**Kick-off: agricultural spraying drone**

We are starting a multi-rotor drone that sprays crops. Our customers are spraying contractors and large farms. They buy fleets through dealers, compare cost per hectare every season, and lose a day's income when an aircraft waits for repair. Plan for 30,000 a year. This is a middle-priced machine: it need not be the cheapest, but every part must earn its cost.

What it has to do:

- Carry 40 L (40 kg) of liquid, and hover for 17 minutes with the tank empty.
- Run on a 52.2 V battery, to suit the chargers that dealers stock. One person swaps it without tools.
- Give thrust of at least 1.8 times its full weight. A failed motor must still allow a controlled landing.
- Take off from a pad 3.5 m square. One person packs it without tools to ride on a trailer 1.6 m wide.
- Weigh no more than 50 kg without battery and liquid, since two people lift it.
- Be filled from the ground, with the filler below 0.9 m, and report the weight of liquid aboard.
- Spray at least 15 L a minute, with the drop size changed in flight from the remote.
- Sense the ground and obstacles ahead and behind, in dust and in the dark.
- Meet IP55. It works among pesticides and fertiliser and is hosed down daily.
- Let a mechanic change a blade, motor, speed controller or pump at the field's edge with hand tools.

It may have to land on uneven ground with a full tank.

We have metal casting, machining, sheet and tube work, welding, plastics and rubber moulding, heat treatment, coating and electronics assembly, in house or at regular suppliers. Composites, forgings, motors, cells and sensors can be bought in.

---

**What a full tank asks of the rotors**

I budget 52 kg with the battery, so 92 kg at take-off. My piece weights and wiring add up to about 59.5 kg, so I size for 99.5 kg, or 976 N. Thrust of 1.8 times that is 1,757 N. I design for 490 N at each of four corners, 1,960 N in all, and every arm and joint must take it.

**Eight rotors on four arms**

Four single rotors could be 1.75 m across on the 3.5 m pad. They lose because one dead motor leaves a corner without lift. Eight rotors in a ring could each be 1.02 m across, with 6.5 m² of disc area, but need eight folding arms. Four coaxial pairs of 1,372 mm sweep 5.9 m² (4 × 1.48 m²) and need four arms. Tip to tip they span about 3.1 m.

The lower rotor works in the upper one's wake, which costs efficiency. If one rotor stops, its partner must carry a quarter of the weight, 244 N, against 245 N for half a pair's full thrust. That leaves no margin, so the flight controller shifts load to the other diagonal: 288 N at each corner there leaves the partner 200 N (976 / 2 − 288). Two needs that I call missed below, sealed motors and plugs at the pumps and lances, have no cure in the model yet, and both hold up its release.

**Motors without gears**

At 48 rpm per volt a motor reaches 2,500 rpm on 52.2 V, which suits these blades directly. A reducer would add oil, noise and wear. At full thrust, 4,000 W and 19 N·m mean 211 rad/s; hovering full at about half that thrust takes about half the torque, 9.5 N·m against 11 N·m lasting.

The die-cast bell runs on two 6805 bearings round a fixed hollow spindle. Its disc is also a fan that draws air through mount and stator.

A blade weighs about 0.26 kg with its centre of mass at 0.31 m, so it pulls 5.5 kN at 262 rad/s. A hardened 14 mm bush, seated in both bell and clamp, takes this in double shear; the M8 screw only clamps. The blades are moulded in PA6-GF30, in two hands.

**Arms that fold and stay open**

Fixed arms would leave a load of 1.9 × 1.6 m even with the blades folded, with no room to spare on a 1.6 m trailer. Each arm is a bought carbon tube, 50 mm outside and 46 inside, bonded into a die-cast root. Where it leaves the root, 490 N × 0.615 m is 301 N·m, or 87 MPa on a section modulus of 3,480 mm³.

The root turns on a 10 mm pin and closes into a curved seat. A threaded collar would also hold it, but takes many turns and can be left half tight. I choose an over-centre lever, with an estimated 1.2 kN left when shut. It acts 48 mm from the fold, so it holds 57 N·m, against 19 N·m of motor torque if one rotor of a pair stops. The front rotors are canted so that thrust also pushes the arm into its seat. At the rear, thrust lies 2° to the other side of the fold axis and pulls the arm out of its seat with up to 12 N·m, which the latch also holds. A nylon hook must be thumbed aside before the lever opens, and a detector reports the arm open.

**A frame round the tank**

Two side tubes and two cross tubes, 30 × 50 × 2 mm in 6061-T6, form a rectangle. A welded frame would need straightening and heat treatment. Instead, a die-cast hinge block wraps each corner. Four fitted 6 mm bolts pass through it and through sleeves in the tubes into the leg bracket, so one set of bolts holds arm, frame and leg. An arm bends the cross tube by 490 N × 0.70 m = 343 N·m, or 103 MPa at the sleeve holes, against about 240 MPa yield; the holes' edges see about 2.4 times as much, so full thrust reaches yield there.

The tank drops through this frame, which keeps the filler at about 0.78 m. It is blow-moulded HDPE with a 3 mm wall. Its shoulders rest on three 50 kg load cells, and guides locate it without clamping, since a clamp would falsify the weight. In a drop or tip-over its weight no longer holds it, so a 20 mm strap is screwed to both side tubes and crosses the tank with about 4 mm of slack. Where it sags onto the tank it adds at most its own 50 g to the reading. Its halves meet on a plate over the tank; two M3 screws join them there, and let the tank out when undone. The single cell on the right carries half: 22 kg at rest, 44 kg at full thrust.

**From sump to drops**

Fixed nozzles set the drop size by their bore. Spinning discs set it by speed, so I use two, each on a lance below a lower rear rotor. Hose and cables reach the lance through the hollow motor. A separate spray boom would need another fold.

A pump on each side of the sump drives its impeller by magnets through a closed cup, so no shaft seal meets the chemicals. At 7.5 L a minute, liquid moves at 4.4 m/s in the 6 mm hose bore and loses about 75 kPa over 1.85 m. The impeller's rim speed of 18.8 m/s corresponds to 178 kPa, which leaves about 100 kPa for the impeller's own losses, filter, meter, valve and fittings; their sum is still to be worked out.

**Current, signals and water**

Fourteen cells give 52.2 V and 37 Ah. At an assumed 86% efficiency, 4,000 W at the shaft takes 89 A, so that is the controllers' limit; 77 A would leave only 3,460 W. At full thrust the aircraft then draws 8 × 89 + 11 = 723 A; the battery's socket is rated 800 A for 10 s. Copper bus bars feed the rear arms, and leads inside the side tubes feed the front ones. The controllers share a CAN line, each with a PWM line as backup.

Sealing the large shells would need long gaskets. They only shed water, and the power and distribution boards are potted. The eight speed controllers and the flight controller each have a finned die-cast case, all nine from one tool. Radars on the nose and the rear crossbar see through dust and dark; stereo cameras add detail by day.

**Tools for 30,000 a year**

This volume pays for die-casting and moulding tools. Castings and mouldings have 1° of draft on most walls and 0.6° on seats; the castings' fitted bores and bearing seats are machined afterwards. Side tubes are extruded with inner lands for screw threads. Skids are bent from 25 mm tube.

**Building and repairing it**

Frame and skids come first, then boards and leads. Motors are built on the bench, clamped to the arms, and the arms hung on their pins. Blades, controllers, lances and guards follow, then the nose covers, tank, strap, tail cover and battery. The tank's wiring parts at one plug. A pump comes off with two bolts and a hose, but its wires run unbroken to that plug.

**Check against the brief**

- **40 L payload:** to be tested by filling.
- **17 minutes of empty hover:** to be tested. At 59.5 kg I estimate 6.4 kW, and 1,931 Wh lasts 18 minutes, or 17 with a little charge kept back. Cells of 30 Ah would save 2.5 kg, but their 1,566 Wh at 6.0 kW lasts under 16. The 37 Ah cells make the battery 50 mm deeper (215 × 7/30), which leaves about 5 mm over the tank's plug. Only a minute is in hand, so the hover must be timed.
- **Battery:** 52.2 V, met. It weighs about 14.5 kg and lifts out by its handle past a spring catch; swap met.
- **Thrust of 1.8:** 2.0 on paper, to be tested on a low battery too, where 89 A gives less power.
- **Landing after a motor failure:** to be tested, with no margin until load is shifted. Even then the partner's 200 N takes about 15.5 N·m, above its lasting 11 N·m, so how long it can bear that must be worked out.
- **Uneven ground with a full tank:** to be tested; one leg may have to take the whole weight, about 1 kN.
- **Pad:** met, about 3.1 m.
- **Trailer:** met, about 1.45 m. The lower rear blades stow 40° off their arms; without them it would be about 0.85 m. Packing without tools is met: one person works hooks, levers (about 90 N each) and clips by hand.
- **Lifting mass:** met, about 45 kg (59.5 − 14.5) against 50 kg.
- **Filler height and liquid weight:** height met, 0.78 m against 0.9 m; weighing accuracy to be tested.
- **15 L a minute:** to be tested, and only with coarse drops. At 12,000 rpm a disc's 0.08 N·m motor can throw about 3.3 L a minute; at 7.5 L it must slow to about 5,300 rpm. Full speed there needs 0.18 N·m, so larger motors and fuses, and plugs and leads for more than their 3 A, unless the buyer, still to be asked, accepts coarse drops. Changing their size from the remote is to be tested.
- **Sensing:** to be tested.
- **IP55:** missed by the motors, to be tested elsewhere. The motors are open and rely on draining and coatings; will the buyer accept them with windings sealed in resin, the slots between them left open for the fan's air? The bare bus bars need an insulating coat. Resistance to pesticides isn't shown: solvents can crack stressed ASA and PC-ABS, which must be soaked under load.
- **Field repair:** met for blades, speed controllers and six motors, though a motor is slow: both controllers bridge the mount's halves and must come off first. Missed for the pumps and the two lower rear motors: the wires at a pump, or through such a motor to its lance, have no plug there and must be cut and spliced. They need sealed plugs, the lances' slim enough to pass through the motor; where the plugs sit, and how the leads run round them, has to be worked out.
- **Cost:** not costed.

Other points stay open. On the nose board 12 V leaves through sockets of two, three or eight poles and 52 V through four or six, since in a shared size a swap could burn a 12 V unit. Within a size only housing colour and lead length tell the plugs apart. The arms' signal plugs have eight poles too, and a swap there puts 12 V on a CAN line, which its transceivers must withstand; none is specified yet. Fatigue at the frame's bolt holes must be worked out from the stress at their edges, the tube walls thickened if it falls short, and the result tested.

design.py (build123d, millimetres) builds the pieces and their assembly, and ends with product, the parts list, where each made piece names the folder of its shop programs. Its other words: bodies: what moves as one, the first standing still; joins: how the copies of a body hold; joints: a tree, each at 0 in the pose drawn; stops: copies that meet at the end of a range; order: each copy with the way it comes from, and how far; show: about six seconds of the product at work; bends: pressed aside as the other moves; limbs: a latch, tab or flap that bends as part of its piece; carries: the load of its use; yearly: how many are made in a year; spec: the ratings, loads, sizes and flows of such a product; drives: what moves each axis; tools: tool points with their payload; balances: it walks, flies, swims or balances; harnesses: wires and cables with their ends, holds and runs, cut to length; tolerances: datums, sizes and fits that matter, by piece. Part 1 of 5:

FILE: design.py
"""Agricultural spraying drone: four folding arms, eight coaxial rotors, a 40 L tank and two atomizers."""
from collections import defaultdict, namedtuple
from contextlib import contextmanager
from functools import cache
from math import atan, atan2, copysign, cos, degrees, hypot, pi, radians, sin, sqrt, tan

from build123d import *


CUT, KEEP = Mode.SUBTRACT, Mode.INTERSECT
BOTH = (1, -1)
DRAFT = 1
SEAT_DRAFT = 0.6  # on faces that screws or other pieces bear on
SHUT_OFF = 3  # on edges along which a mould's halves shut on each other
BLEND, RIB_BLEND = 1.25, 0.6  # inside corners of mouldings, between walls and at the roots of ribs

# Frame: the nose points to -y, the aircraft's left is +x, and the frame slopes nose down on the ground.
SLOPE = 10
FRAME = Pos(0, -23, 546) * Rot(SLOPE, 0, 0)
TUBE_W, TUBE_H, TUBE_WALL = 30, 50, 2
RAIL_X, FRAME_END = 165, 320
RAIL_IN, RAIL_OUT = RAIL_X - TUBE_W / 2, RAIL_X + TUBE_W / 2
CROSS_Y, FRAME_TOP = FRAME_END - TUBE_W / 2, TUBE_H / 2
PIVOT_X = 220

# Arms. sweep from the x axis; roll tilts the fold axis and cant the rotor axis, both about the arm.
Arm = namedtuple("Arm", "name end length sweep droop roll cant fold")
FRONT = Arm("front", -1, 750, 30.5, 0, 10.5, 9, 111.6)
REAR = Arm("rear", 1, 721, 36.5, 4, -9, 7, 118.2)
ARMS = [(FRONT, -1), (FRONT, 1), (REAR, 1), (REAR, -1)]
HAND = {1: "left", -1: "right"}
ARM_D, ARM_WALL = 50, 2
TOE = 2.5  # each rotor axis leans in toward the frame

PITCH = {2.5: 0.45, 3: 0.5, 4: 0.7, 5: 0.8, 6: 1, 8: 1.25}
CLEAR = {3: 3.4, 4: 4.5, 5: 5.5, 6: 6.6}
PILOT, CLINCH_HOLE = {2.9: 2.3, 4.2: 3.3}, 6.4
UP, DOWN = (0, 0, 1), (0, 0, -1)
FLIP = Rot(180, 0, 0)


# ---------------------------------------------------------------- features

def lean(height, angle=DRAFT):
    return height * tan(radians(angle))


def polar(radius, angle):
    return radius * cos(radians(angle)), radius * sin(radians(angle))


def ring_of(radius, count, start=0):
    return [polar(radius, start + k * 360 / count) for k in range(count)]


def corners(x, y):
    return [(x, y), (-x, y), (-x, -y), (x, -y)]


def point(place, *at):
    return (place * Pos(*at)).position


def way(place, *along):
    return (point(place, *along) - place.position).normalized()


def facing(at, along):
    """A place at a point, with its z axis along a direction."""
    return Plane(at, z_dir=along).location


def outline(points, radius=0):
    area = sum(a[0] * b[1] - a[1] * b[0] for a, b in zip(points, [*points[1:], points[0]]))
    with BuildSketch(mode=Mode.PRIVATE) as sketch:
        Polygon(*(points if area > 0 else points[::-1]), align=None)
        if radius:
            fillet(sketch.vertices(), radius)
    return sketch.sketch


def panel(x0, x1, y0, y1, radius=0):
    return outline([(x0, y0), (x1, y0), (x1, y1), (x0, y1)], radius)


def shrunk(sketch, by):
    return Face(sketch.wire().offset_2d(-by)) if by else sketch


def stadium(length, width, at=(0, 0), angle=0):
    with BuildSketch(mode=Mode.PRIVATE) as sketch:
        with Locations(at):
            SlotOverall(length, width, rotation=angle)
    return sketch.sketch


def pad(sketch, z0, z1, draft=DRAFT, on=Plane.XY, mode=Mode.ADD, edge=0):
    """Extrudes a sketch from z0 to z1 above a plane; it narrows by the draft on its way, and ends in an edge of that radius."""
    solid = extrude(sketch, abs(z1 - z0), taper=draft, mode=Mode.PRIVATE)
    if edge:
        solid = solid.fillet(edge, solid.faces().sort_by(Axis.Z)[-1].edges())
    add(on.location * Pos(0, 0, z0) * (solid if z1 > z0 else solid.mirror(Plane.XY)), mode=mode)


def block(x0, x1, y0, y1, z0, z1, radius=0, on=Plane.XY, mode=Mode.ADD):
    pad(panel(x0, x1, y0, y1, radius), min(z0, z1), max(z0, z1), 0, on, mode)


def pegs(spots, d, z0, z1, draft=DRAFT, on=Plane.XY, mode=Mode.ADD, edge=0):
    """Round bosses or cored holes, d across at z0, with an edge of that radius at z1."""
    high, solids = abs(z1 - z0), []
    for x, y in spots:
        foot = Plane((x, y, z0), x_dir=(1, 0, 0), z_dir=(0, 0, z1 - z0))
        peg = Solid.make_cone(d / 2, d / 2 - lean(high, draft), high, foot) if draft else Solid.make_cylinder(d / 2, high, foot)
        solids.append(on.location * (peg.fillet(edge, peg.edges().sort_by(Axis(foot.origin, foot.z_dir))[-1:]) if edge else peg))
    add(solids, mode=mode)


def pilots(spots, screw, z0, z1, on=Plane.XY):
    """Deep cored holes for tapping screws, true to size half way down."""
    pegs(spots, PILOT[screw] + lean(abs(z1 - z0), SEAT_DRAFT), z0, z1, SEAT_DRAFT, on, CUT)


def rod(d, z0, z1, at=(0, 0), on=Plane.XY, mode=Mode.ADD):
    pegs([at], d, z0, z1, 0, on, mode)


def spin(profile, radius=0, on=Plane.XY, mode=Mode.ADD):
    """Revolves a profile of (radius, z) about a plane's z axis."""
    add(on.location * revolve(Plane.XZ * outline(profile, radius), Axis.Z, mode=Mode.PRIVATE), mode=mode)


def pattern(feature, count, start=0, mode=Mode.ADD):
    add([feature.rotate(Axis.Z, start + k * 360 / count) for k in range(count)], mode=mode)


def faceted(facets, radius, wall=0):
    """A body bounded by facets (point, outward normal) and their mirror images in x, with rounded edges; with a wall, the room inside it."""
    solid = Solid.make_box(3000, 3000, 3000, Plane((-1500, -1500, -1500)))
    for (x, y, z), (u, v, w) in facets:
        for side in BOTH if u else (1,):
            solid = solid.split(Plane((side * x, y, z), z_dir=(side * u, v, w)).offset(-radius), Keep.BOTTOM)
    return solid.offset_3d([], radius - wall)


def creases(part, hollow=False):
    """The edges at which faces meet at an angle, or only the inside corners among them."""
    normals, found = defaultdict(list), ShapeList()
    for face in part.faces():
        for edge in face.edges().filter_by(lambda edge: edge.length > 1e-4):
            normals[edge].append(face.normal_at(edge @ 0.5))
    for edge, pair in normals.items():
        if pair[0].get_angle(pair[-1]) > 1 and not (hollow and pair[0].cross(pair[-1]).dot(edge % 0.5) > 0):
            found.append(edge)
    return found


def inside_corners(part, longer=0):
    return creases(part, hollow=True).filter_by(lambda edge: edge.length > longer)


def gate_land(x, width, z0, z1):
    """A flat on a rim at which the gate is cut off."""
    block(x, x - copysign(1.5, x), -width / 2, width / 2, z0, z1)


Bore = namedtuple("Bore", "at along d depth tap ream pitch", defaults=(0, False, 0))


def tapped(at, along, size, length, fine=0):
    """A thread of that length, drilled three pitches deeper."""
    pitch = fine or PITCH[size]
    return Bore(at, along, round(size - pitch + 0.001, 1), length + 3 * pitch, size, pitch=pitch)


def predrill(d):
    """The drill that goes before a reamer."""
    return round(d - (0.2 if d <= 13 else 0.5), 1)


def drill(bores):
    for at, along, d, depth, tap, ream, pitch in bores:
        r, thread = d / 2, depth - 3 * pitch
        floor = [(predrill(d) / 2, depth)] * ream + [(r, depth)]
        mouth = [(tap / 2, thread), (tap / 2, -0.5)] if tap else []
        spin([(0, -0.5), (0, depth + lean(floor[0][0], 31)), *floor, (r, thread if tap else -0.5), *mouth], on=Plane(at, z_dir=along), mode=CUT)


def mirrored(piece, about):
    with BuildPart() as other:
        add(piece)
        mirror(about=about, mode=Mode.REPLACE)
    return other.part


# ---------------------------------------------------------------- standard parts

HEADS = {"ISO4762": {3: (5.5, 3, 2.5), 4: (7, 4, 3), 5: (8.5, 5, 4), 6: (10, 6, 5)},
         "ISO7380": {3: (5.7, 1.65, 2), 4: (7.6, 2.2, 2.5), 5: (9.5, 2.75, 3), 6: (10.5, 3.3, 4)},
         "TAPPING": {2.9: (5.5, 2.4, 2.6), 4.2: (8, 3.5, 3.8)}}


@cache
def make_screw(name):
    standard, size = name.split()
    d, length = map(float, size.lstrip("M").split("x"))
    head, high, key = HEADS[standard][d]
    r, crown = head / 2, (0.9, 0.9) if standard == "ISO4762" else (0.4, 0.6)
    tip = (0.1 * d, 0.8 * d) if standard == "TAPPING" else (0.38 * d, 0.12 * d)
    with BuildPart() as screw:
        spin([(0, -length), (tip[0], -length), (d / 2, tip[1] - length), (d / 2, 0), (r, 0), (r, high * crown[0]), (r * crown[1], high), (0, high)])
        if standard == "TAPPING":
            block(-key / 2, key / 2, -0.4, 0.4, high / 2, high, mode=CUT)
            block(-0.4, 0.4, -key / 2, key / 2, high / 2, high, mode=CUT)
        else:
            pad(outline(ring_of(key / sqrt(3), 6)), 0.45 * high, high, 0, mode=CUT)
    return screw.part


@cache
def make_ring(bore, outside, width):
    """A washer, a bearing's ring or a ring magnet."""
    with BuildPart() as ring:
        rod(outside, 0, width)
        rod(bore, 0, width, mode=CUT)
    return ring.part


@cache
def make_dowel(d, length):
    with BuildPart() as pin:
        rod(d, 0, length)
        chamfer(pin.edges().filter_by(GeomType.CIRCLE), d / 10)
    return pin.part


@cache
def make_set_screw(d, length):
    with BuildPart() as screw:
        spin([(0, -length), (0.38 * d, -length), (d / 2, 0.12 * d - length), (d / 2, 0), (0, 0)])
        pad(outline(ring_of(d / 2 / sqrt(3), 6)), -2, 0, 0, mode=CUT)
    return screw.part


@cache
def make_clinch_nut():
    with BuildPart() as nut:  # M5
        spin([(2.5, -0.9), (CLINCH_HOLE / 2, -0.9), (CLINCH_HOLE / 2, 0), (4.35, 0), (4.35, 2), (2.5, 2)])
    return nut.part


@cache
def make_o_ring(bore, cord):
    with BuildPart() as ring:
        Torus((bore + cord) / 2, cord / 2)
    return ring.part


@cache
def make_nut(d, flats, height):
    with BuildPart() as nut:
        pad(outline(ring_of(flats / sqrt(3), 6)), 0, height, 0)
        rod(d, 0, height, mode=CUT)
    return nut.part


TIE_MOUNT_H = 4


@cache
def make_tie_mount():
    with BuildPart() as mount:
        block(-5, 5, -5, 5, 0, 1.2, 1)
        block(-2, 2, -3.5, 3.5, 1.2, TIE_MOUNT_H)
        block(-2, 2, -1.8, 1.8, 1.2, 2.9, mode=CUT)
    return mount.part


@cache
def make_e_clip():
    with BuildPart() as clip:  # DIN 6799, size 6
        add(make_ring(6, 12, 0.7))
        block(0, 7, -2.6, 2.6, 0, 0.7, mode=CUT)
    return clip.part


# ---------------------------------------------------------------- motor and rotor: z runs from the mount's face toward the blades

MOTOR_FACE = 60  # above and below the arm's axis
STATOR_D, STATOR_L, STATOR_BORE, STATOR_Z, STATOR_SLOTS = 100, 33, 74, 12, 36
CAN_D, CAN_BORE, CAN_Z = 114, 108, 10
DISC_D, DISC_Z, DISC_TOP, FAN_VANES = 140, 51, 55, 24
BEARING_BORE, BEARING_SPLIT, BEARING_D, BEARING_W = 25, 28.8, 37, 7  # 6805, sealed, with C3 clearance
BEARING_Z = (14, DISC_TOP - BEARING_W)
SPINDLE_HEAD, SPINDLE_THREAD, SPINDLE_PITCH = 30, 20, 1.5
BASE_SCREWS = ring_of(25, 4, 45)
BASE_FLOOR, BASE_BOSS = 4, 11
BASE_HOLES = [tapped((x, y, 0), UP, 6, BASE_BOSS + 2) for x, y in BASE_SCREWS]
# The fan draws air through the mount, the base and the stator's slots, and throws it out of windows under the disc
AIR_HOLES, AIR_D = ring_of(25, 4), 13
FAN_WINDOWS, WINDOW_W, WINDOW_Z = 12, 13, 46
KEY_W, KEY_H = 4, 5  # clocks the stator, so that its leads face the controller
BLADE_PIVOT, ROOT_D, ROOT_T = 40, 40, 12
PIVOT_D, PIVOT_SUNK = 14, 3  # a steel bush, seated in both bell and clamp, takes the blade's pull in double shear
PAD_TOP, WASHER_T = 64, 1
BLADE_FLOAT, RING_SQUEEZE = 0.4, 1  # a rubber ring in the pad presses the root against the clamp, so that a folded blade stays put
BLADE_Z = PAD_TOP + BLADE_FLOAT + WASHER_T + ROOT_T / 2
CLAMP_Z, CLAMP_T = BLADE_Z + ROOT_T / 2 + WASHER_T, 5.6
PIVOT_L, BLADE_BOLT_L = CLAMP_Z + CLAMP_T - PAD_TOP + PIVOT_SUNK, 35
PIVOTS, CLAMP_LEGS = ring_of(BLADE_PIVOT, 2), ring_of(26, 2, 90)
LEAD_R, LEAD_ANGLE = 46.5, 50  # where the phase leads leave the winding


@cache
def make_motor_base(stock=0):
    seat, bore, top = STATOR_BORE / 2 - 0.03, BEARING_BORE / 2, STATOR_Z + STATOR_L
    taper = lean(STATOR_L) if stock else 0
    lead_in = [(seat + stock, top)] if stock else [(seat, top - 0.6), (seat - 0.6, top)]
    with BuildPart() as base:
        spin([(bore - stock, 0), (39, 0), (38.8, STATOR_Z + stock), (seat + stock + taper, STATOR_Z + stock), *lead_in, (34.6, top), (33.8, BASE_FLOOR + 1),
              (32.8, BASE_FLOOR), (16.4, BASE_FLOOR), (15.8, BASE_FLOOR + 0.6), (15.6, BEARING_Z[0] - 1.4), (14.2 - stock, BEARING_Z[0] + stock), (bore - stock - taper / 2, BEARING_Z[0] + stock)])
        pegs(BASE_SCREWS, 12, BASE_FLOOR, BASE_BOSS, 2)
        pegs(AIR_HOLES, AIR_D, BASE_FLOOR, 0, 2, mode=CUT)
        pad(panel(32, 40, -KEY_W / 2 - 0.2, KEY_W / 2 + 0.2), top, top - KEY_H - 1, mode=CUT)
        gate_land(39.2, 7.4, 0, 3)
        if stock:
            pegs(BASE_SCREWS, 4.6, BASE_BOSS, 0, 2, mode=CUT)
        else:
            drill(BASE_HOLES)
    return base.part


# The spindle ends short of the upper bearing's top, so that its plug clamps inner rings, spacer and base against its head. The inner rings stand still, and slide on.
SPINDLE_TOP, SPINDLE_SEAT = DISC_TOP - 0.5, BEARING_BORE / 2 - 0.005
SPINDLE = [(SPINDLE_HEAD / 2, -3), (SPINDLE_HEAD / 2, 0), (12.52, 0), (12.52, 13), (SPINDLE_SEAT, 13.5), (SPINDLE_SEAT, SPINDLE_TOP - 0.5), (12, SPINDLE_TOP)]


@cache
def make_motor_spindle():
    bore = (SPINDLE_THREAD - SPINDLE_PITCH) / 2
    with BuildPart() as spindle:
        spin([(bore, -3), *SPINDLE, (bore, SPINDLE_TOP)])
        rod(SPINDLE_THREAD, SPINDLE_TOP - 15, SPINDLE_TOP, mode=CUT)
    return spindle.part


@cache
def make_stator():
    top = STATOR_Z + STATOR_L
    with BuildPart() as slot:
        block(47, 51, -1, 1, STATOR_Z, top)
    with BuildPart() as stator:
        spin([(STATOR_BORE / 2, STATOR_Z), (41, STATOR_Z), (42, STATOR_Z - 4), (47, STATOR_Z - 4), (48, STATOR_Z), (STATOR_D / 2, STATOR_Z),
              (STATOR_D / 2, top), (48, top), (47, top + 3), (42, top + 3), (41, top), (STATOR_BORE / 2, top)])
        pattern(slot.part, STATOR_SLOTS, 5, CUT)
        block(STATOR_BORE / 2 - 2, STATOR_BORE / 2 + 1, -KEY_W / 2, KEY_W / 2, top - KEY_H, top)
        pad(stadium(18, 6.5, polar(LEAD_R, LEAD_ANGLE), LEAD_ANGLE + 90), 0, STATOR_Z - 2, 0)  # sleeve over the phase leads
    return stator.part


def fan_window(low, draft):
    with BuildPart() as window:
        pad(panel(STATOR_D / 2 - 1, CAN_D / 2 + 1, -WINDOW_W / 2, WINDOW_W / 2), low, DISC_Z, draft)
    return window.part


@cache
def make_magnet_ring():
    gap = STATOR_D / 2 + 0.6
    with BuildPart() as ring:
        spin([(CAN_BORE / 2, CAN_Z), (CAN_D / 2, CAN_Z), (CAN_D / 2, DISC_Z), (CAN_BORE / 2, DISC_Z), (CAN_BORE / 2, STATOR_Z + STATOR_L), (gap, STATOR_Z + STATOR_L), (gap, STATOR_Z), (CAN_BORE / 2, STATOR_Z)])
        pattern(fan_window(WINDOW_Z, 0), FAN_WINDOWS, mode=CUT)
    return ring.part


BELL_LIP, BELL_HUB, BELL_SPIGOT, SPIGOT_Z = 34, 44, CAN_BORE - 0.06, 47
BELL_SEAT = BEARING_D - 0.03  # the middle of P7: the outer rings turn under their load, and stay tight in the warm bell
BELL_SHOULDERS = (BEARING_Z[0] + BEARING_W, BEARING_Z[1])  # one bearing is pressed in from each end
BELL_HOLES = [tapped((x, y, PAD_TOP - PIVOT_SUNK), DOWN, 8, 15) for x, y in PIVOTS] + [tapped((x, y, DISC_TOP), DOWN, 5, 13) for x, y in CLAMP_LEGS]


@cache
def make_motor_bell(stock=0):
    seat, spigot, low = BELL_SEAT / 2 - stock, BELL_SPIGOT / 2 + stock, BEARING_Z[0]
    lower, upper, taper = BELL_SHOULDERS[0] - stock, BELL_SHOULDERS[1] + stock, lean(BEARING_W) if stock else 0
    bore = [(seat - taper, upper), (BELL_LIP / 2, upper), (BELL_LIP / 2 + 0.4, lower), (seat - taper, lower)]
    bore = [(seat, DISC_TOP), *bore, (seat, low)] if stock else [(seat + 0.5, DISC_TOP), (seat, DISC_TOP - 0.5), *bore, (seat, low + 0.5), (seat + 0.5, low)]
    with BuildPart() as vane:
        pad(panel(CAN_D / 2 + 4, DISC_D / 2 - 1, -1.2, 1.2), DISC_Z, SPIGOT_Z, 3)
    with BuildPart() as bell:
        spin([(BELL_HUB / 2 - 0.7, low), (BELL_HUB / 2, DISC_Z - 1), (BELL_HUB / 2 + 1.5, DISC_Z + 0.5), (50.8, DISC_Z + 0.5), (51.2, SPIGOT_Z), (spigot, SPIGOT_Z),
              (spigot + stock / 3, DISC_Z), (DISC_D / 2, DISC_Z), (DISC_D / 2 - 0.2, DISC_Z + 2), (58, DISC_TOP), *bore])
        pattern(fan_window(SPIGOT_Z, 3), FAN_WINDOWS, mode=CUT)
        pattern(vane.part, FAN_VANES, 7.5)
        for side in BOTH:
            gate_land(side * (DISC_D / 2 + 0.1), 14.4, DISC_Z, DISC_Z + 2)
        pegs(PIVOTS, 35.6, DISC_TOP, PAD_TOP, 2)  # blade pads: a rim round a boss
        pegs(PIVOTS, 29.5, PAD_TOP, DISC_TOP, 2, mode=CUT)
        pegs(PIVOTS, 19, DISC_TOP, PAD_TOP, 2)
        pegs(PIVOTS, 16, DISC_Z + 0.5, DISC_Z - 2, 3)
        pegs(CLAMP_LEGS, 10, DISC_Z + 0.5, DISC_Z - 6, 2)
        if stock:
            pegs(PIVOTS, PIVOT_D - 2 * stock, PAD_TOP, PAD_TOP - PIVOT_SUNK + stock, 2, mode=CUT)
            pegs(PIVOTS, 6.4, PAD_TOP, DISC_Z - 2, 1.5, mode=CUT)
            pegs(CLAMP_LEGS, 3.8, DISC_TOP, DISC_Z - 6, 2, mode=CUT)
        else:
            pegs(PIVOTS, PIVOT_D, PAD_TOP, PAD_TOP - PIVOT_SUNK, 0, mode=CUT)
            drill(BELL_HOLES)
    return bell.part


SPACER_D, SPACER_WALL, SPACER_L = 28, 1.4, BELL_SHOULDERS[1] - BELL_SHOULDERS[0]  # between the inner rings


@cache
def make_bearing_spacer():
    with BuildPart() as spacer:
        rod(SPACER_D, 0, SPACER_L)
        rod(SPACER_D - 2 * SPACER_WALL, 0, SPACER_L, mode=CUT)
    return spacer.part


@cache
def make_spindle_plug():
    with BuildPart() as plug:
        spin([(0, -12), (SPINDLE_THREAD / 2, -12), (SPINDLE_THREAD / 2, 0), (14, 0), (14, 4), (0, 4)])
        pad(outline(ring_of(10 / sqrt(3), 6)), -4, 4, 0, mode=CUT)
    return plug.part


CLAMP_BORE, CLAMP_LIP, LIP_T = 32.4, 30.4, 2  # the hub cap snaps under the lip
CLAMP_HOLES = [Bore((x, y, CLAMP_Z + CLAMP_T), DOWN, PIVOT_D, CLAMP_T + 2, ream=True) for x, y in PIVOTS]


@cache
def make_blade_clamp(stock=0):
    top = CLAMP_Z + CLAMP_T
    with BuildPart() as clamp:
        pad(outline([(56, -14), (56, 14), (12, 34), (-12, 34), (-56, 14), (-56, -14), (-12, -34), (12, -34)], 13), CLAMP_Z, top, 5)
        pegs([(0, 0)], 38.6, CLAMP_Z, DISC_TOP)  # this collar shields the upper bearing
        for side in BOTH:
            gate_land(side * 56.1, 10.4, CLAMP_Z, CLAMP_Z + 1.6)
        pegs(CLAMP_LEGS, 12.5, CLAMP_Z, DISC_TOP)
        pad(panel(-2, 2, -22, 22), CLAMP_Z, DISC_TOP)
        pegs([(0, 0)], CLAMP_BORE + lean(top - DISC_TOP), DISC_TOP, top - LIP_T, mode=CUT)
        pegs([(0, 0)], CLAMP_LIP + 0.2, top - LIP_T, top, 3, mode=CUT)
        pegs(CLAMP_LEGS, CLEAR[5] + 2 * lean(top - DISC_TOP), DISC_TOP, top, mode=CUT)
        pegs(PIVOTS, PIVOT_D - 0.8, CLAMP_Z, top, 3, mode=CUT)
        if not stock:
            drill(CLAMP_HOLES)
    return clamp.part


@cache
def make_hub_cap():
    r, barb = CLAMP_LIP / 2 - 0.05, -LIP_T - 0.1
    with BuildPart() as cap:
        spin([(0, 3), (r - 1.7, 3), (r - 1.4, -4.5), (r - 0.2, -4.5), (r + 0.7, barb - 0.4), (r + 0.7, barb), (r, barb), (r, 0), (r + 1, 0), (r + 1.1, 3), (21, 3), (20.5, 5), (0, 5.5)])
        gate_land(21.1, 1.8, 3, 4)
    return cap.part


# Blade sections: radius, chord, thickness, pitch angle, sweep of the mid chord, rise. 54 x 20 inches.
ROTOR_R = 686
# The shank flexes once a turn in forward flight, so it runs into the eye flat-sided and at full thickness.
BLADE_ROWS = [(46, 34, 6.3, 0, 0, 0), (72, 38, 6.3, 2, 0, 0), (105, 52, 6.35, 16, -2, 0), (145, 76, 6.35, 21, -6, 0), (195, 86, 6.35, 20, -8, 0), (260, 84, 6.35, 17, -7, 1),
              (340, 77, 6.3, 13.5, -6, 2), (430, 68, 6.1, 11, -5, 4), (520, 59, 5.2, 9, -4, 6), (610, 50, 4, 7.5, -3, 9), (ROTOR_R, 42, 2.6, 7, -3, 12)]
CAMBER, EDGE_LAND = 0.035, 1
EYE_WEB, SHANK_FULLNESS = 5.6, 6
CHORD_STATIONS = (0, 0.03, 0.1, 0.22, 0.38, 0.55, 0.72, 0.87, 1)


def airfoil(row, face, stations=CHORD_STATIONS):
    """Points from the leading to the trailing edge on the upper face (1), the camber line (0) or the lower face (-1)."""
    radius, chord, thick, angle, sweep, rise = row
    shank, points = max(0, 1 - (chord - 34) / 36) if radius < 150 else 0, []
    for t in stations:
        inside = min(max(t, 0), 1)
        full = (1 - shank) * 2.6 * sqrt(inside) * (1 - inside) + shank * sqrt(1 - (2 * inside - 1) ** SHANK_FULLNESS)
        u = chord * (0.5 - t)
        v = (1 - shank) * CAMBER * chord * (4 * t * (1 - t) - 0.6)
        points.append(Vector(radius - BLADE_PIVOT, sweep, rise + face * (EDGE_LAND + (thick - EDGE_LAND) * full) / 2) + Vector(0, u, v).rotate(Axis.X, angle))
    return points


def blade_section(row):
    upper, lower = airfoil(row, 1), airfoil(row, -1)
    knots = [t ** 0.75 for t in CHORD_STATIONS]
    return Wire([Edge.make_spline(upper, parameters=knots), Edge.make_line(upper[-1], lower[-1]),
                 Edge.make_spline(lower[::-1], parameters=[1 - k for k in knots[::-1]]), Edge.make_line(lower[0], upper[0])])


@cache
def make_ccw_blade():
    with BuildPart() as blade:
        add(Solid.make_loft([blade_section(row) for row in BLADE_ROWS]))
        spin([(0, -ROOT_T / 2), (ROOT_D / 2 - 0.3, -ROOT_T / 2), (ROOT_D / 2, 0), (ROOT_D / 2 - 0.3, ROOT_T / 2), (0, ROOT_T / 2)])
        pegs([(0, 0)], PIVOT_D + 0.4, -ROOT_T / 2, ROOT_T / 2, SEAT_DRAFT, mode=CUT)
        gate_land(-ROOT_D / 2 - 0.1, 3.8, -2, 2)
        for side in BOTH:  # coring under the washers
            spin([(10.3, side * ROOT_T / 2), (10.7, side * EYE_WEB / 2), (17.3, side * EYE_WEB / 2), (17.7, side * ROOT_T / 2)], mode=CUT)
    return blade.part


@cache
def make_cw_blade():
    return mirrored(make_ccw_blade(), Plane.XZ)


@cache
def make_blade_bolt():
    with BuildPart() as bolt:
        spin([(0, -BLADE_BOLT_L), (3.2, -BLADE_BOLT_L), (4, 0.8 - BLADE_BOLT_L), (4, 0), (9.5, 0), (9.5, 2), (7, 4), (0, 4)])
        pad(outline(ring_of(5 / sqrt(3), 6)), 0.5, 4, 0, mode=CUT)
    return bolt.part


@cache
def make_pivot_bush():
    r = PIVOT_D / 2 - 0.01
    with BuildPart() as bush:
        spin([(4.1, 0), (r - 0.3, 0), (r, 0.3), (r, PIVOT_L - 0.3), (r - 0.3, PIVOT_L), (4.1, PIVOT_L)])
    return bush.part


# ---------------------------------------------------------------- motor pod: x runs out along the arm, z along the rotors' axis

CASE_L, CASE_W, CASE_H, CASE_WALL, FIN_H, FIN_PITCH, FINS = 124, 56, 23, 2, 5, 5.5, 19
CASE_SCREWS = corners(57, 23)
CASE_X, MOUNT_SIDE, LID_T = -122, 35, 1
MOUNT_GAP, MOUNT_CUP, MOUNT_WALL, MOUNT_LUG = 0.4, 42, 2.5, 10
MOUNT_SEAT = 6.5  # the motor is screwed on from inside the cup, and comes off as one unit
TUBE_END = -44
MOUNT_CLAMPS = [(-160, 29.5), (-86, 29.5), (47, 7)]
GUARD_R, GUARD_MOUTH, GUARD_H, GUARD_BELT, GUARD_WALL, GUARD_SCREW_Z = 82, 61, 68, 28, 2, 43
CUP_DRAFT = 1.5
GUARD_SEAT = MOUNT_CUP - lean(GUARD_SCREW_Z - MOUNT_GAP - 5, CUP_DRAFT)


def mount_holes(toe):
    tilt = Rot(0, -toe, 0)
    return ([Bore((x, y, MOUNT_GAP), UP, CLEAR[4], MOUNT_LUG) for x, y in MOUNT_CLAMPS] + [tapped((x, -y, MOUNT_GAP), UP, 4, MOUNT_LUG + 1.5) for x, y in MOUNT_CLAMPS]
            + [Bore(point(tilt, x, y, MOTOR_FACE), way(tilt, *DOWN), CLEAR[6], MOUNT_SEAT + 1) for x, y in BASE_SCREWS] + [tapped((CASE_X, 0, 31), DOWN, 5, 8)]
            + [tapped((CASE_X + x, side * MOUNT_SIDE, z), (0, -side, 0), 3, 8) for x, z in CASE_SCREWS[:2] for side in BOTH]
            + [Bore(point(tilt, 0, side * GUARD_SEAT, GUARD_SCREW_Z), (0, -side, 0), PILOT[4.2], 5) for side in BOTH])


MOUNT_WINDOW = outline([(-24, -20), (30, -20), (25, 33), (-19, 33)], 8)


@cache
def motor_mount(toe, stock=0):
    """Half of the clamp on the arm's tip, with a cup that carries one motor."""
    r, inner, face = ARM_D / 2, CASE_X - CASE_L / 2, Plane.XY.rotated((0, -toe, 0))
    on_face = lambda spots: [tuple(point(face.location, x, y, MOTOR_FACE - 5))[:2] for x, y in spots]
    with BuildPart() as room:
        pegs([(0, 0)], 2 * (MOUNT_CUP - MOUNT_WALL), MOUNT_GAP, MOTOR_FACE, CUP_DRAFT)
        rod(120, MOTOR_FACE - 3.5, 80, on=face, mode=CUT)
        with BuildPart(mode=CUT):  # the screws' seats are tied to the wall
            for x, y in on_face(ring_of(31, 4, 45)):
                pad(stadium(25, 13, (x, y), degrees(atan2(y, x))), MOTOR_FACE, MOTOR_FACE - 12, 2)
            rod(120, MOTOR_FACE - MOUNT_SEAT, 80, on=face, mode=KEEP)
    with BuildPart() as mount:
        rod(ARM_D + 2 * MOUNT_WALL, inner, -25, on=Plane.YZ)
        block(inner, 0, -40, 40, -40, MOUNT_GAP, mode=CUT)
        pegs([(0, 0)], 2 * MOUNT_CUP, MOUNT_GAP, MOTOR_FACE + 5, CUP_DRAFT)
        rod(120, MOTOR_FACE, 80, on=face, mode=CUT)
        for x, z in CASE_SCREWS[:2]:  # ribs that carry the speed controllers
            side = MOUNT_SIDE + lean(2, SEAT_DRAFT)
            pad(panel(CASE_X + x - 3.2, CASE_X + x + 3.2, -side, side), MOUNT_GAP, CASE_W / 2 + 0.5, SEAT_DRAFT)
        for x, y in MOUNT_CLAMPS:
            pad(stadium(2 * MOUNT_SIDE - 0.2, 12, (x, 0), 90) if x < 0 else panel(x - 8, x + 5, -y - 5, y + 5, 4), MOUNT_GAP, MOUNT_LUG)
        pegs([(CASE_X, 0)], 12, r, 31, 3)  # for the screw that locks the tube
        add(room.part, mode=CUT)
        rod(ARM_D, inner, -20, on=Plane.YZ, mode=CUT)
        pad(MOUNT_WINDOW, -50, 50, 0, Plane.XZ, CUT)
        pegs(on_face([(0, 0)]), SPINDLE_HEAD + 0.9, MOTOR_FACE - 5, MOTOR_FACE + 1, 2, mode=CUT)
        pegs(on_face(AIR_HOLES), AIR_D, MOTOR_FACE - 6, MOTOR_FACE + 2, 2, mode=CUT)
        if stock:
            pegs(on_face(BASE_SCREWS), 6, MOTOR_FACE - 12, MOTOR_FACE + 2, 2, mode=CUT)
        else:
            drill(mount_holes(toe))
    return mount.part


def make_upper_motor_mount():
    return motor_mount(TOE)


def make_lower_motor_mount():
    return motor_mount(-TOE)


def guard_profile(inset):
    r, mouth = GUARD_R - inset, GUARD_MOUTH - 1.13 * inset
    return [(0, -GUARD_H), (mouth, -GUARD_H), (r, -GUARD_BELT + inset / 4), (r, GUARD_BELT - inset / 4), (mouth, GUARD_H), (0, GUARD_H)]


def guard_body(inset):
    with BuildPart() as body:
        spin(guard_profile(inset), on=Plane.XY.rotated((0, 0, -90)))
        fillet(body.edges().filter_by(GeomType.CIRCLE).sort_by(SortBy.RADIUS)[-2:], 14 - inset)
    return body.part


GUARD_WELLS = [(0, side * GUARD_SCREW_Z) for side in BOTH]
GUARD_WINDOW = (-56, CASE_W / 2 + 4)


@cache
def make_motor_guard():
    with BuildPart() as wells:
        pegs(GUARD_WELLS, 15, -GUARD_R, -GUARD_SEAT, on=Plane.XZ)
        add(guard_body(GUARD_WALL / 2), mode=KEEP)
    with BuildPart() as guard:
        add(guard_body(0))
        add(guard_body(GUARD_WALL), mode=CUT)
        block(-90, 90, -90, 0.1, -90, 90, mode=CUT)
        add(wells.part)
        pegs(GUARD_WELLS, 11.5, -GUARD_R, -GUARD_SEAT - GUARD_WALL, on=Plane.XZ, mode=CUT)
        pegs(GUARD_WELLS, 4.6, -GUARD_SEAT - GUARD_WALL, -GUARD_SEAT, on=Plane.XZ, mode=CUT)
        x, z = GUARD_WINDOW
        pad(panel(-110, x + 1, -z - 1, z + 1, 3), 0, -70, on=Plane.XZ, mode=CUT)
    return guard.part


BOARD_T, BOARD_R, THERMAL_T = 1.6, 3, 1.5
CASE_BOARD, CASE_BOARD_HOLES = (102, 49), [(46, 20), (-46, -20)]
CASE_FLOOR, CABLE_NOTCH = CASE_H - CASE_WALL, (18.4, CASE_H - 3.2)
BOARD_FACE, BOARD_SCREWS = CASE_FLOOR - THERMAL_T - BOARD_T, [(x, -y) for x, y in CASE_BOARD_HOLES]  # the board lies face down in the case
CASE_HOLES = [tapped((x, y, CASE_FLOOR - THERMAL_T), UP, 3, 5.3) for x, y in BOARD_SCREWS]

LIGHT_X, LIGHT_PIPE, LIGHT_LEDS = -53, (3, 26), (-9, 0, 9)  # the position light at the inboard end


def light_pipe(play):
    x, y = (size / 2 + play for size in LIGHT_PIPE)
    return panel(LIGHT_X - x, LIGHT_X + x, -y, y, 1 + play)


def case_notch(mode):
    pad(panel(CASE_L / 2 - 6, CASE_L / 2 + 4, -CABLE_NOTCH[0], CABLE_NOTCH[0]), 0, CABLE_NOTCH[1], SHUT_OFF, mode=mode)


def case_room(depth, mode, play=0):
    x, y = CASE_L / 2, CASE_W / 2
    room = [(x - 9.5, y - CASE_WALL), (x - 9.5, y - 9.5), (x - CASE_WALL, y - 9.5)]
    room += [(u, -v) for u, v in room[::-1]]
    pad(shrunk(outline(room + [(-u, v) for u, v in room[::-1]], 2.5), play), 0, depth, 1.5, mode=mode)


@cache
def make_finned_case(stock=0):
    x, y = CASE_L / 2, CASE_W / 2
    with BuildPart() as fin:
        pad(panel(-1, 1, -y + 0.6, y - 0.6), CASE_H, CASE_H + FIN_H, 3)
    with BuildPart() as case:
        pad(panel(-x, x, -y, y, 5), 0, CASE_H)
        case_room(CASE_FLOOR, CUT)
        add([Pos((k - FINS // 2) * FIN_PITCH, 0) * fin.part for k in range(FINS)])
        pegs(BOARD_SCREWS, 6.4, CASE_FLOOR, CASE_FLOOR - THERMAL_T, 3)
        pegs(BOARD_SCREWS, 6.6, CASE_H, CASE_H + FIN_H, 3)
        pegs(CASE_SCREWS, CLEAR[3] + 2 * lean(CASE_H), 0, CASE_H, mode=CUT)
        case_notch(CUT)
        pad(light_pipe(0.2), CASE_FLOOR, CASE_H, 2, mode=CUT)
        if stock:
            pegs(BOARD_SCREWS, 2.3, CASE_FLOOR - THERMAL_T, CASE_H + 3, 2, mode=CUT)
        else:
            drill(CASE_HOLES)
    return case.part


LIGHT_COVER, LIGHT_COVER_T = (-60.5, -50.8, -19.5, 19.5), 2.5


@cache
def make_light_cover():
    """Its pipe reaches down beside the board, and a mirror facet turns the LEDs' light outward."""
    inner, foot = LIGHT_X + LIGHT_PIPE[0] / 2, BOARD_FACE - 1.5
    with BuildPart() as cover:
        pad(panel(*LIGHT_COVER, 1.5), CASE_H, CASE_H + LIGHT_COVER_T, 3)
        pegs([(LIGHT_X - 0.5, y) for y in LIGHT_LEDS], 4.6, CASE_H + LIGHT_COVER_T, CASE_H + LIGHT_COVER_T + 0.6, 50)
        pad(light_pipe(0), CASE_H, foot)
        pad(outline([(inner - 1, foot), (inner - 4, foot + 3), (inner - 4, foot)]), -20, 20, 0, Plane.XZ, CUT)
    return cover.part


NOTCH_FACE = CASE_L / 2 + 1.3


def notch_plug():
    """Shuts the case's notch, with a flange outside; it is bedded in sealant."""
    x, (half, deep) = CASE_L / 2, CABLE_NOTCH
    notch = lambda inset: outline([(inset - half, 0), (half - inset, 0), (half - inset - lean(deep, SHUT_OFF), deep - inset), (inset + lean(deep, SHUT_OFF) - half, deep - inset)])
    pad(notch(0.03), x - 2.4, x + 0.1, 0, Plane.YZ)
    pad(notch(-1.2), x + 0.1, NOTCH_FACE, 0, Plane.YZ)


GROMMET_CABLE, GROMMET_VENT = (0, BOARD_FACE - 2.5), (-11, 8)


@cache
def make_case_grommet():
    """Grips the flight controller's cable."""
    with BuildPart() as grommet:
        notch_plug()
        for spot, d in ((GROMMET_CABLE, 4.5), (GROMMET_VENT, 3)):
            rod(d, CASE_L / 2 - 3, NOTCH_FACE, spot, Plane.YZ, CUT)
    return grommet.part


def make_vent_membrane():
    with BuildPart() as patch:
        rod(8, 0, 0.3)
    return patch.part


# Supply, phases and signals plug into a header on the speed controller's board, so that controller and motor are changed apart.
WIRE_PAD, WIRE_PAD_X, PHASE_PADS, POWER_PADS, SIGNAL_PAD_Y = (11, 5.6), 44.5, (13, 6.5, 0), (-13, -6.5), -19.5
BULLET_Z, SIGNAL_SOCKET = 14.4, (9, 4.4)


def header_body(mode, play=0):
    near, far = WIRE_PAD_X - WIRE_PAD[0] / 2, WIRE_PAD_X + WIRE_PAD[0] / 2
    block(near - play, far + play, -16 - play, 2 - SIGNAL_PAD_Y + play, BOARD_FACE - 5 - play, BOARD_FACE, mode=mode)
    block(far - 4 - play, CASE_L / 2, -16 - play, 16 + play, 1, BOARD_FACE, mode=mode)


@cache
def make_controller_header():
    with BuildPart() as header:
        notch_plug()
        header_body(Mode.ADD)
        pegs([(-y, BULLET_Z) for y in PHASE_PADS + POWER_PADS], 4, NOTCH_FACE, NOTCH_FACE - 9, 0, Plane.YZ, CUT)
        rod(7, NOTCH_FACE - 7, NOTCH_FACE, SIGNAL_SOCKET, Plane.YZ, CUT)
    return header.part


# The DC link: five cans of 560 uF lie over the bridge. Together they bear 24 A of ripple at 85 C
LINK_CANS, LINK_D, LINK_L, LINK_LEADS, LINK_PAD_Y, LINK_Z = [-24 + 14 * k for k in range(5)], 12.5, 40, (-2.5, 2.5), -22.8, 11.4


@cache
def make_link_capacitor():
    with BuildPart() as can:
        rod(LINK_D, -LINK_L / 2, LINK_L / 2, (0, LINK_Z), Plane.XZ)
        for x in LINK_LEADS:
            block(x - 0.35, x + 0.35, LINK_PAD_Y - 0.35, -LINK_L / 2, LINK_Z - 0.35, LINK_Z + 0.35)
            block(x - 0.35, x + 0.35, LINK_PAD_Y - 0.35, LINK_PAD_Y + 0.35, 0, LINK_Z)
            block(x - 1.2, x + 1.2, LINK_PAD_Y - 0.8, LINK_PAD_Y + 0.8, 0, 0.7)
    return can.part


def link_places():
    return [Pos(x, 0, BOARD_FACE) * FLIP for x in LINK_CANS]


@cache
def make_controller_potting():
    with BuildPart() as resin:
        case_room(BOARD_FACE, Mode.ADD, 0.02)
        block(-CASE_L, CASE_L, -CASE_W, CASE_W, 0, 2, mode=CUT)
        block(CASE_L / 2 - 2.45, CASE_L, -CASE_W, CASE_W, 0, CASE_H, mode=CUT)
        header_body(CUT, 0.02)
        pad(light_pipe(0), BOARD_FACE - 1.5, CASE_H, 0, mode=CUT)
        add([at * make_link_capacitor() for at in link_places()], mode=CUT)
        pegs(BOARD_SCREWS, 6, BOARD_FACE, BOARD_FACE - 2, 0, mode=CUT)
    return resin.part


@cache
def make_case_lid():
    with BuildPart() as lid:
        block(-CASE_L / 2, CASE_L / 2, -CASE_W / 2, CASE_W / 2, 0, LID_T, 5)
        pegs(CASE_SCREWS, CLEAR[3], 0, LID_T, 0, mode=CUT)
    return lid.part


def bare_board(length, width, holes=()):
    with BuildPart() as board:
        block(-length / 2, length / 2, -width / 2, width / 2, 0, BOARD_T, BOARD_R)
        if holes:
            pegs(holes, 3.2, 0, BOARD_T, 0, mode=CUT)
    return board.part


@cache
def make_speed_controller_board():
    return bare_board(*CASE_BOARD, CASE_BOARD_HOLES)


@cache
def make_flight_controller_board():
    return bare_board(*CASE_BOARD, CASE_BOARD_HOLES)


@cache
def make_thermal_pad():
    with BuildPart() as sheet:
        block(-42, 37, -23, 23, 0, THERMAL_T)
    return sheet.part


# ---------------------------------------------------------------- folding arm: x along the arm from the fold axis z, the latch on +y

SEAT_R, SEAT_WALL, SEAT_END = 30, 5.5, 65
CHEEK_TOP, CHEEK_R, FORK_DEPTH = 38, 16, 18
EAR_R, EAR_TAIL, EAR_IN, EAR_GAP, EAR_TOP = 18.5, 16.5, 20, 18, 28.8
HINGE_D, BUSH_D, BUSH_L = 10, 12, 9
ROOT_MOUTH, TUBE_START, ROOT_PARTING, ROOT_END, ROOT_BORE, ROOT_LEAD_IN = 36, 42, 68, 135, 50.2, 1
LATCH = (55, 44)
LATCH_REACH, LATCH_PIN_D, LATCH_SHAFT_D = 34, 6, 8
LEVER_HALF, LEVER_TAIL, LEVER_END, LEVER_WALL = 17.6, 9, 178, 3.2
LUG_IN, LUG_OUT = 18.2, 24.6
COLLAR_X, COLLAR_L = 150, 18
ROOT_SCREW_X = 112
# Fitted bolts stand in reamed holes of both plates and in sleeves that are pressed into the tubes, so that a corner can neither slip nor crush its tubes.
PLATE_T, SLEEVE_D, FIT_D, FIT_L, FIT_THREAD = 4.5, 8, 6, 57, 9
CHANNEL = FRAME_TOP + 0.07  # half the room between the plates: the coated tubes slide in
BLOCK_BOLTS = [(RAIL_X, 245), (RAIL_X, 268), (136, CROSS_Y), (120, CROSS_Y)]
BLOCK_PLATE = [(RAIL_OUT, 236), (149, 236), (145, 280), (136, 290), (111, 290), (111, 319.5), (RAIL_OUT, 341)]
DETECTOR_X, DETECTOR_PITCH = 48, 1  # M8 x 1 to IEC 60947-5-2


def arm_axes(arm, side):
    """Along the arm, level across it toward the nearer end of the aircraft, and up."""
    x, y = polar(cos(radians(arm.droop)), arm.sweep)
    along = Vector(side * x, arm.end * y, -sin(radians(arm.droop)))
    across = Vector(-side * y, arm.end * x, 0).normalized()
    return along, across, along.cross(across) * side * arm.end


def hinge_place(arm, side):
    along, across, up = arm_axes(arm, side)
    u, v = polar(1, arm.roll)
    return Plane(point(FRAME, side * PIVOT_X, arm.end * FRAME_END, 0), x_dir=along, z_dir=along.cross(across * u + up * v)).location


def tip_place(arm, side):
    along, across, up = arm_axes(arm, side)
    u, v = polar(1, arm.cant)
    return Plane(point(hinge_place(arm, side), arm.length, 0, 0), x_dir=along, z_dir=up * u + across * v).location


def pod_place(arm, side):
    return tip_place(arm, side) * Rot(0, -TOE, 0)


def corner_place(arm):
    """The frame, turned so that this arm's left corner lies at +x, +y."""
    return FRAME if arm.end > 0 else FRAME * FLIP


def block_skew(arm):
    """The arm's angle from the hinge block's x axis, which lies in the planes of both the frame and the fold."""
    normal = way(hinge_place(arm, 1).inverse() * corner_place(arm), *UP)
    return degrees(atan(normal.X / normal.Y))


def block_planes(arm):
    """The arm's and the frame corner's axes in the left hinge block."""
    skew = Rot(0, 0, block_skew(arm))
    return Plane(skew), Plane(skew * hinge_place(arm, 1).inverse() * corner_place(arm))

def block_holes(arm):
    seat, corner = (plane.location for plane in block_planes(arm))
    return ([Bore((0, 0, CHEEK_TOP), DOWN, HINGE_D, 2 * CHEEK_TOP + 2, ream=True), Bore(point(seat, *LATCH, LUG_OUT), DOWN, LATCH_SHAFT_D, 2 * LUG_OUT + 2, ream=True),
             tapped(point(seat, DETECTOR_X, 0, -arm.end * (SEAT_R + SEAT_WALL)), (0, 0, arm.end), 8, 8, DETECTOR_PITCH)]
            + [Bore(point(corner, x, y, side * (FRAME_TOP + PLATE_T + 1)), way(corner, 0, 0, -side), FIT_D, PLATE_T + 3, ream=True) for x, y in BLOCK_BOLTS for side in BOTH]
            + [tapped(point(corner, *STAND_AT, plate_top(STAND_AT[0])), way(corner * Rot(0, -SEAT_DRAFT, 0), *DOWN), 4, PLATE_T + 2)] * (arm is REAR))


def plate_top(x):
    """The drafted outer face of a hinge block's plates."""
    return FRAME_TOP + PLATE_T - lean(RAIL_OUT - x, SEAT_DRAFT)


def wedge(start, end, half, at, draft=SEAT_DRAFT):
    """A strip about the second axis' zero, half wide at `at`, that narrows from start to end."""
    a, b = half + lean(at - start, draft), half - lean(end - at, draft)
    return outline([(start, -a), (end, -b), (end, b), (start, a)])


def seat_window(arm, mode):
    pad(Pos(0, -lean(20, block_skew(arm))) * panel(-17, 17, -13, 38, 7), 80, 0, on=Plane.ZX, mode=mode)


WEB_T, CHEEK_FLARE = {FRONT: 6.5, REAR: 5.5}, 38
WEB_EDGE, SEAT_BACK = {FRONT: 24, REAR: 22.5}, {FRONT: -33, REAR: -29.5}  # web and seat overlap by a full wall


def seat_trim(arm):
    return outline([(-80, -60), (0, -60), (0, -15), (SEAT_BACK[arm], -15), (SEAT_BACK[arm] + 1.5, 70), (-80, 70)])


def on_web(arm, y, z):
    """A point of the hinge block on the side tube's outer face."""
    corner = block_planes(arm)[1]
    at, normal = point(corner.location, RAIL_OUT, 0, 0), corner.x_dir
    return Vector(at.X - (normal.Y * (y - at.Y) + normal.Z * (z - at.Z)) / normal.X, y, z)


def web_outline(arm):
    low, high = (point(block_planes(arm)[1].location, *BLOCK_PLATE[0], side * (FRAME_TOP + PLATE_T)) for side in (-1, 1))
    top, wide = CHEEK_TOP + 1, CHEEK_FLARE - 3
    return [on_web(arm, y, z) for y, z in ((low.Y, low.Z), (high.Y, high.Z - 11), (high.Y, high.Z), (-wide, top), (WEB_EDGE[arm], top), (WEB_EDGE[arm], -top))]


def seat_relief(arm, mode):
    """The room behind the seat, where the cables come in."""
    x, y, _ = on_web(arm, WEB_EDGE[arm], -CHEEK_TOP - 2)
    pad(outline([(x, y), (0, y), (0, 120), (x - 2, 120)]), -60, 60, 0, mode=mode)


@cache
def hinge_block(arm, stock=0):
    seat, corner = block_planes(arm)
    across, axial, side_on = (Plane(seat.location * plane.location) for plane in (Plane.ZX, Plane.YZ, Plane.XZ))
    with BuildPart() as cheeks:
        pad(outline([(-60, -CHEEK_FLARE), (CHEEK_R, 3 - CHEEK_R), (CHEEK_R, CHEEK_R - 2), (-17, WEB_EDGE[arm] + 0.1), (-60, WEB_EDGE[arm] + 0.7)], CHEEK_R - 2), -40, 40, 0)
        pad(wedge(-60, 20, CHEEK_TOP, 0), -50, 50, 0, Plane.XZ, KEEP)
    with BuildPart() as lugs:
        pad(outline([(LATCH[0] - 14, 0), (LATCH[0] + 9.5, 0), (LATCH[0] + 8.5, LATCH[1] + 8.5), (LATCH[0] - 4, LATCH[1] + 8.5), (LATCH[0] - 23, 21)], 6), -30, 30, 0, seat)
        pad(wedge(10, 100, LUG_OUT, point(seat.location, *LATCH, 0).Y), -20, 90, 0, Plane.YZ, KEEP)
        pad(wedge(10, 100, LUG_IN, point(seat.location, *LATCH, 0).Y, -SEAT_DRAFT), -20, 90, 0, Plane.YZ, CUT)
    with BuildPart() as fork:
        rod(2 * (SEAT_R + SEAT_WALL), -40, SEAT_END, on=axial)
        block(-45, 80, -50, -12, -40, 40, on=seat, mode=CUT)
        pad(seat_trim(arm), -40, 40, 0, mode=CUT)
        add(cheeks.part)
        add(lugs.part)
        rod(2 * SEAT_R, -45, 80, on=axial, mode=CUT)
        pad(panel(-70, FORK_DEPTH, -SEAT_R - 1.2, SEAT_R + 1.2, 2), 90, -70, SEAT_DRAFT, Plane.YZ, CUT)
        pad(wedge(-30, 0, SEAT_R + 0.1, 0, 2), -30, 80, 0, axial, CUT)
        seat_window(arm, CUT)
        block(100, RAIL_OUT, 200, 420, -70, 70, on=corner, mode=CUT)
    with BuildPart() as web:
        rim = Wire.make_polygon(web_outline(arm))
        add(Solid.make_loft([rim, Pos(WEB_T[arm], 0, 0) * rim.offset_2d(-lean(WEB_T[arm], 0.9), Kind.INTERSECTION)], ruled=True))
    with BuildPart() as plates:
        pad(outline(BLOCK_PLATE), -40, 40, 0)
        pad(wedge(100, RAIL_OUT, FRAME_TOP + PLATE_T, RAIL_OUT, -SEAT_DRAFT), -350, -220, 0, Plane.XZ, KEEP)
        pad(wedge(100, RAIL_OUT, CHANNEL - stock, 111, SEAT_DRAFT if stock else 0), -350, -220, 0, Plane.XZ, CUT)
        pad(wedge(110, 116, CHANNEL + 1, 111, 20), -350, -220, 0, Plane.XZ, CUT)  # lead-in
    with BuildPart() as casting:
        add(corner.location * plates.part)
        seat_relief(arm, CUT)
        add(web.part)
        add(fork.part)
        if not stock:
            drill(block_holes(arm))
    return casting.part


def make_front_left_hinge_block():
    return hinge_block(FRONT)


def make_rear_left_hinge_block():
    return hinge_block(REAR)


def make_front_right_hinge_block():
    return mirrored(hinge_block(FRONT), Plane.XY)


def make_rear_right_hinge_block():
    return mirrored(hinge_block(REAR), Plane.XY)


ROOT_HOLES = [Bore((0, 0, SEAT_R), DOWN, BUSH_D, 2 * SEAT_R + 1, ream=True)] + [tapped((ROOT_SCREW_X, 0, side * 31), (0, 0, -side), 5, 8) for side in BOTH]

# The lever's pin rides over the ball face of a setting bolt and draws the root into its seat
CAM_R, CAM_ANGLE, OVER_CENTRE, CAM_BALL, CAM_HEAD, CAM_LUG = LATCH_REACH - LATCH_PIN_D / 2, -4, 5, 20, 4, 23
CAM_SET = 0.25  # the latch springs by this at dead centre: about 1.6 kN, and 90 N at the tail; 1.2 kN stays once the lever is on its stop
CAM_GIVE = 0.15  # pin and lugs of the shut latch stay bent by this; they are drawn straight and the bolt so much lower
CAM_AXIS = Pos(*LATCH) * Rot(0, 0, CAM_ANGLE) * Rot(0, 90, 0)
ROOT_HOLES += [tapped(point(CAM_AXIS, 0, 0, ROOT_PARTING - LATCH[0]), way(CAM_AXIS, *UP), 6, 12.5)]


@cache
def make_latch_bolt():
    with BuildPart() as bolt:
        pad(outline(ring_of(10 / sqrt(3), 6)), 0, CAM_HEAD + 1, 0)
        with Locations((0, 0, CAM_HEAD - CAM_BALL)):
            Sphere(CAM_BALL, rotation=(90, 0, 0), mode=KEEP)
        rod(6, -12, 0)
    return bolt.part


@cache
def make_arm_root(stock=0):
    near, far, bore = SEAT_R - lean(ROOT_PARTING, SEAT_DRAFT), SEAT_R - lean(ROOT_END - ROOT_PARTING, 1.5), ROOT_BORE / 2 - stock
    with BuildPart() as lug:
        pad(panel(24, LATCH[1] + 5, -6.5, 6.5, 3), ROOT_PARTING, 90, on=Plane.YZ)
        block(-10, 10, -30, 10, CAM_LUG, 50, on=Plane(CAM_AXIS), mode=CUT)
    with BuildPart() as root:
        spin([(0, -EAR_R), (near - 2, -EAR_R), (near, 0), (SEAT_R, ROOT_PARTING), (far, ROOT_END), (0, ROOT_END)], on=Plane.YZ)
        add(lug.part)
        pad(panel(-6, 6, -31.5, 31.5, 2), ROOT_PARTING, ROOT_SCREW_X + 9, SEAT_DRAFT, Plane.YZ)  # lands for the tube's locking screws
        with BuildPart(mode=KEEP):
            with BuildSketch():
                with Locations((EAR_R - EAR_TAIL, 0)):
                    Circle(EAR_R)
                neck = [(EAR_R - EAR_TAIL, EAR_R), (ROOT_MOUTH - 8, EAR_R + 3), (ROOT_MOUTH, 25), (ROOT_MOUTH + 1, 60), (150, 60)]
                Polygon(*[(x, -y) for x, y in neck], *neck[::-1], align=None)
            extrude(amount=40, both=True)
        for side in BOTH:  # flats for the bushes' flanges
            pad(outline([(-20, side * (EAR_TOP - 0.3)), (12, side * EAR_TOP), (16, side * 32), (-20, side * 32)]), -20, 20, 0, Plane.XZ, CUT)
        pegs([(0, 0)], 2 * EAR_IN + 2, -EAR_R, TUBE_START + 1, on=Plane.YZ, mode=CUT)
        mouth = [(-20, EAR_GAP + 0.6), (12, EAR_GAP), (28, 11), (33, 5)]  # the cables pass between the ears
        pad(outline(mouth + [(x, -z) for x, z in mouth[::-1]], 4), -40, 40, 0, Plane.XZ, CUT)
        pegs([(0, 0)], 2 * bore, ROOT_END, TUBE_START + stock, SEAT_DRAFT if stock else 0, Plane.YZ, CUT)
        if not stock:
            pegs([(0, 0)], ROOT_BORE + 2 * ROOT_LEAD_IN, ROOT_END, ROOT_END - 2, 45, Plane.YZ, CUT)
            drill(ROOT_HOLES)
    return root.part


TUBE_TURN = {FRONT: 0, REAR: 90}  # between its holes for the left and for the right arm, so that they don't run into each other


def tube_turn(arm, side):
    return TUBE_TURN[arm] if side < 0 else 0


def arm_tube(arm):
    with BuildPart() as tube:
        rod(ARM_D, TUBE_START, arm.length + TUBE_END, on=Plane.YZ)
        rod(ARM_D - 2 * ARM_WALL, TUBE_START, arm.length + TUBE_END, on=Plane.YZ, mode=CUT)
        for side in BOTH:  # two sets of holes set the motors' cant, one for each side of the aircraft
            for x, angle in ((ROOT_SCREW_X, 0), (arm.length + CASE_X, -side * arm.end * (arm.cant + arm.roll))):
                rod(5.2, -30, 30, (x, 0), Plane.XY.rotated((angle - tube_turn(arm, side), 0, 0)), CUT)
    return tube.part


@cache
def make_front_arm_tube():
    return arm_tube(FRONT)


@cache
def make_rear_arm_tube():
    return arm_tube(REAR)


@cache
def make_hinge_bush():
    with BuildPart() as bush:
        spin([(HINGE_D / 2 + 0.02, -BUSH_L), (BUSH_D / 2, -BUSH_L), (BUSH_D / 2, 0), (9, 0), (9, 1.3), (HINGE_D / 2 + 0.02, 1.3)])
    return bush.part


PIN_L = 2 * CHEEK_TOP + 0.3  # its screw tightens on the pin, not on the cheeks
HINGE_PIN = [(0, -PIN_L), (HINGE_D / 2 - 0.5, -PIN_L), (HINGE_D / 2 - 0.02, 0.5 - PIN_L), (HINGE_D / 2 - 0.02, 0), (9, 0), (9, 2), (7.5, 3.5), (0, 3.5)]
HINGE_PIN_HOLES = [tapped((0, 0, -PIN_L), UP, 6, 13)]


@cache
def make_hinge_pin():
    with BuildPart() as pin:
        spin(HINGE_PIN)
        drill(HINGE_PIN_HOLES)
    return pin.part


SHAFT_GROOVE, CLIP_GROOVE = 2 * LUG_OUT + 0.3, 0.8
LATCH_SHAFT = [(0, -SHAFT_GROOVE - 4), (3.5, -SHAFT_GROOVE - 4), (LATCH_SHAFT_D / 2 - 0.03, -SHAFT_GROOVE - 3.5), (LATCH_SHAFT_D / 2 - 0.03, 0), (6, 0), (6, 1.5), (5, 2.5), (0, 2.5)]


@cache
def make_latch_shaft():
    with BuildPart() as shaft:
        spin(LATCH_SHAFT)
        add(Pos(0, 0, -SHAFT_GROOVE - CLIP_GROOVE) * make_ring(6, 10, CLIP_GROOVE), mode=CUT)  # DIN 6799, size 6
    return shaft.part


LEVER_PIN = Vector(LATCH) + Vector(polar(LATCH_REACH, CAM_ANGLE - OVER_CENTRE))
LEVER_EDGE, LEVER_BACK = 32, 53.5
LEVER_HOLES = [Bore((*LATCH, LEVER_HALF), DOWN, LATCH_SHAFT_D, 2 * LEVER_HALF + 2, ream=True), Bore((LEVER_PIN.X, LEVER_PIN.Y, LEVER_HALF), DOWN, LATCH_PIN_D - 0.03, 2 * LEVER_HALF + 2, ream=True)]


def lever_body(inset, low):
    half, tail, back, start = LEVER_HALF - inset, LEVER_TAIL - inset, LEVER_BACK - inset, LATCH[0] - 8 - 3 * inset
    with BuildPart() as body:
        plan = [(half, start), (half, 100), (tail, 138), (tail, LEVER_END - inset)]
        pad(outline(plan + [(-z, x) for z, x in plan[::-1]], 2), low, 60, SEAT_DRAFT, Plane.ZX)
        pad(outline([(20, 0), (20, back), (98, back), (140, back - 13), (200, back - 13), (200, 0)], 12), -30, 30, 0, mode=KEEP)
        split(bisect_by=Plane((LATCH[0] - 7.85, LATCH[1], 0), z_dir=(*polar(1, -SHUT_OFF), 0)))
    return body.part


@cache
def make_latch_lever(stock=0):
    with BuildPart() as lever:
        add(lever_body(0, LEVER_EDGE))
        add(lever_body(LEVER_WALL, LEVER_EDGE - 1), mode=CUT)
        with BuildPart(mode=CUT):  # the eye is rounded so that it clears the seat
            pad(outline([(30, 20), (72, 20), (72, LEVER_EDGE), (66, LATCH[1] - 8), (LATCH[0], LATCH[1] - 8), LATCH, (30, LATCH[1])]), -30, 30, 0)
            rod(16.2, -30, 30, LATCH, mode=CUT)
        if not stock:
            drill(LEVER_HOLES)
    return lever.part


HOOK_ROOT, HOOK_FACE, HOOK_T, HOOK_BARB = 27.5, LEVER_TAIL + 0.4, 1.8, 2.4
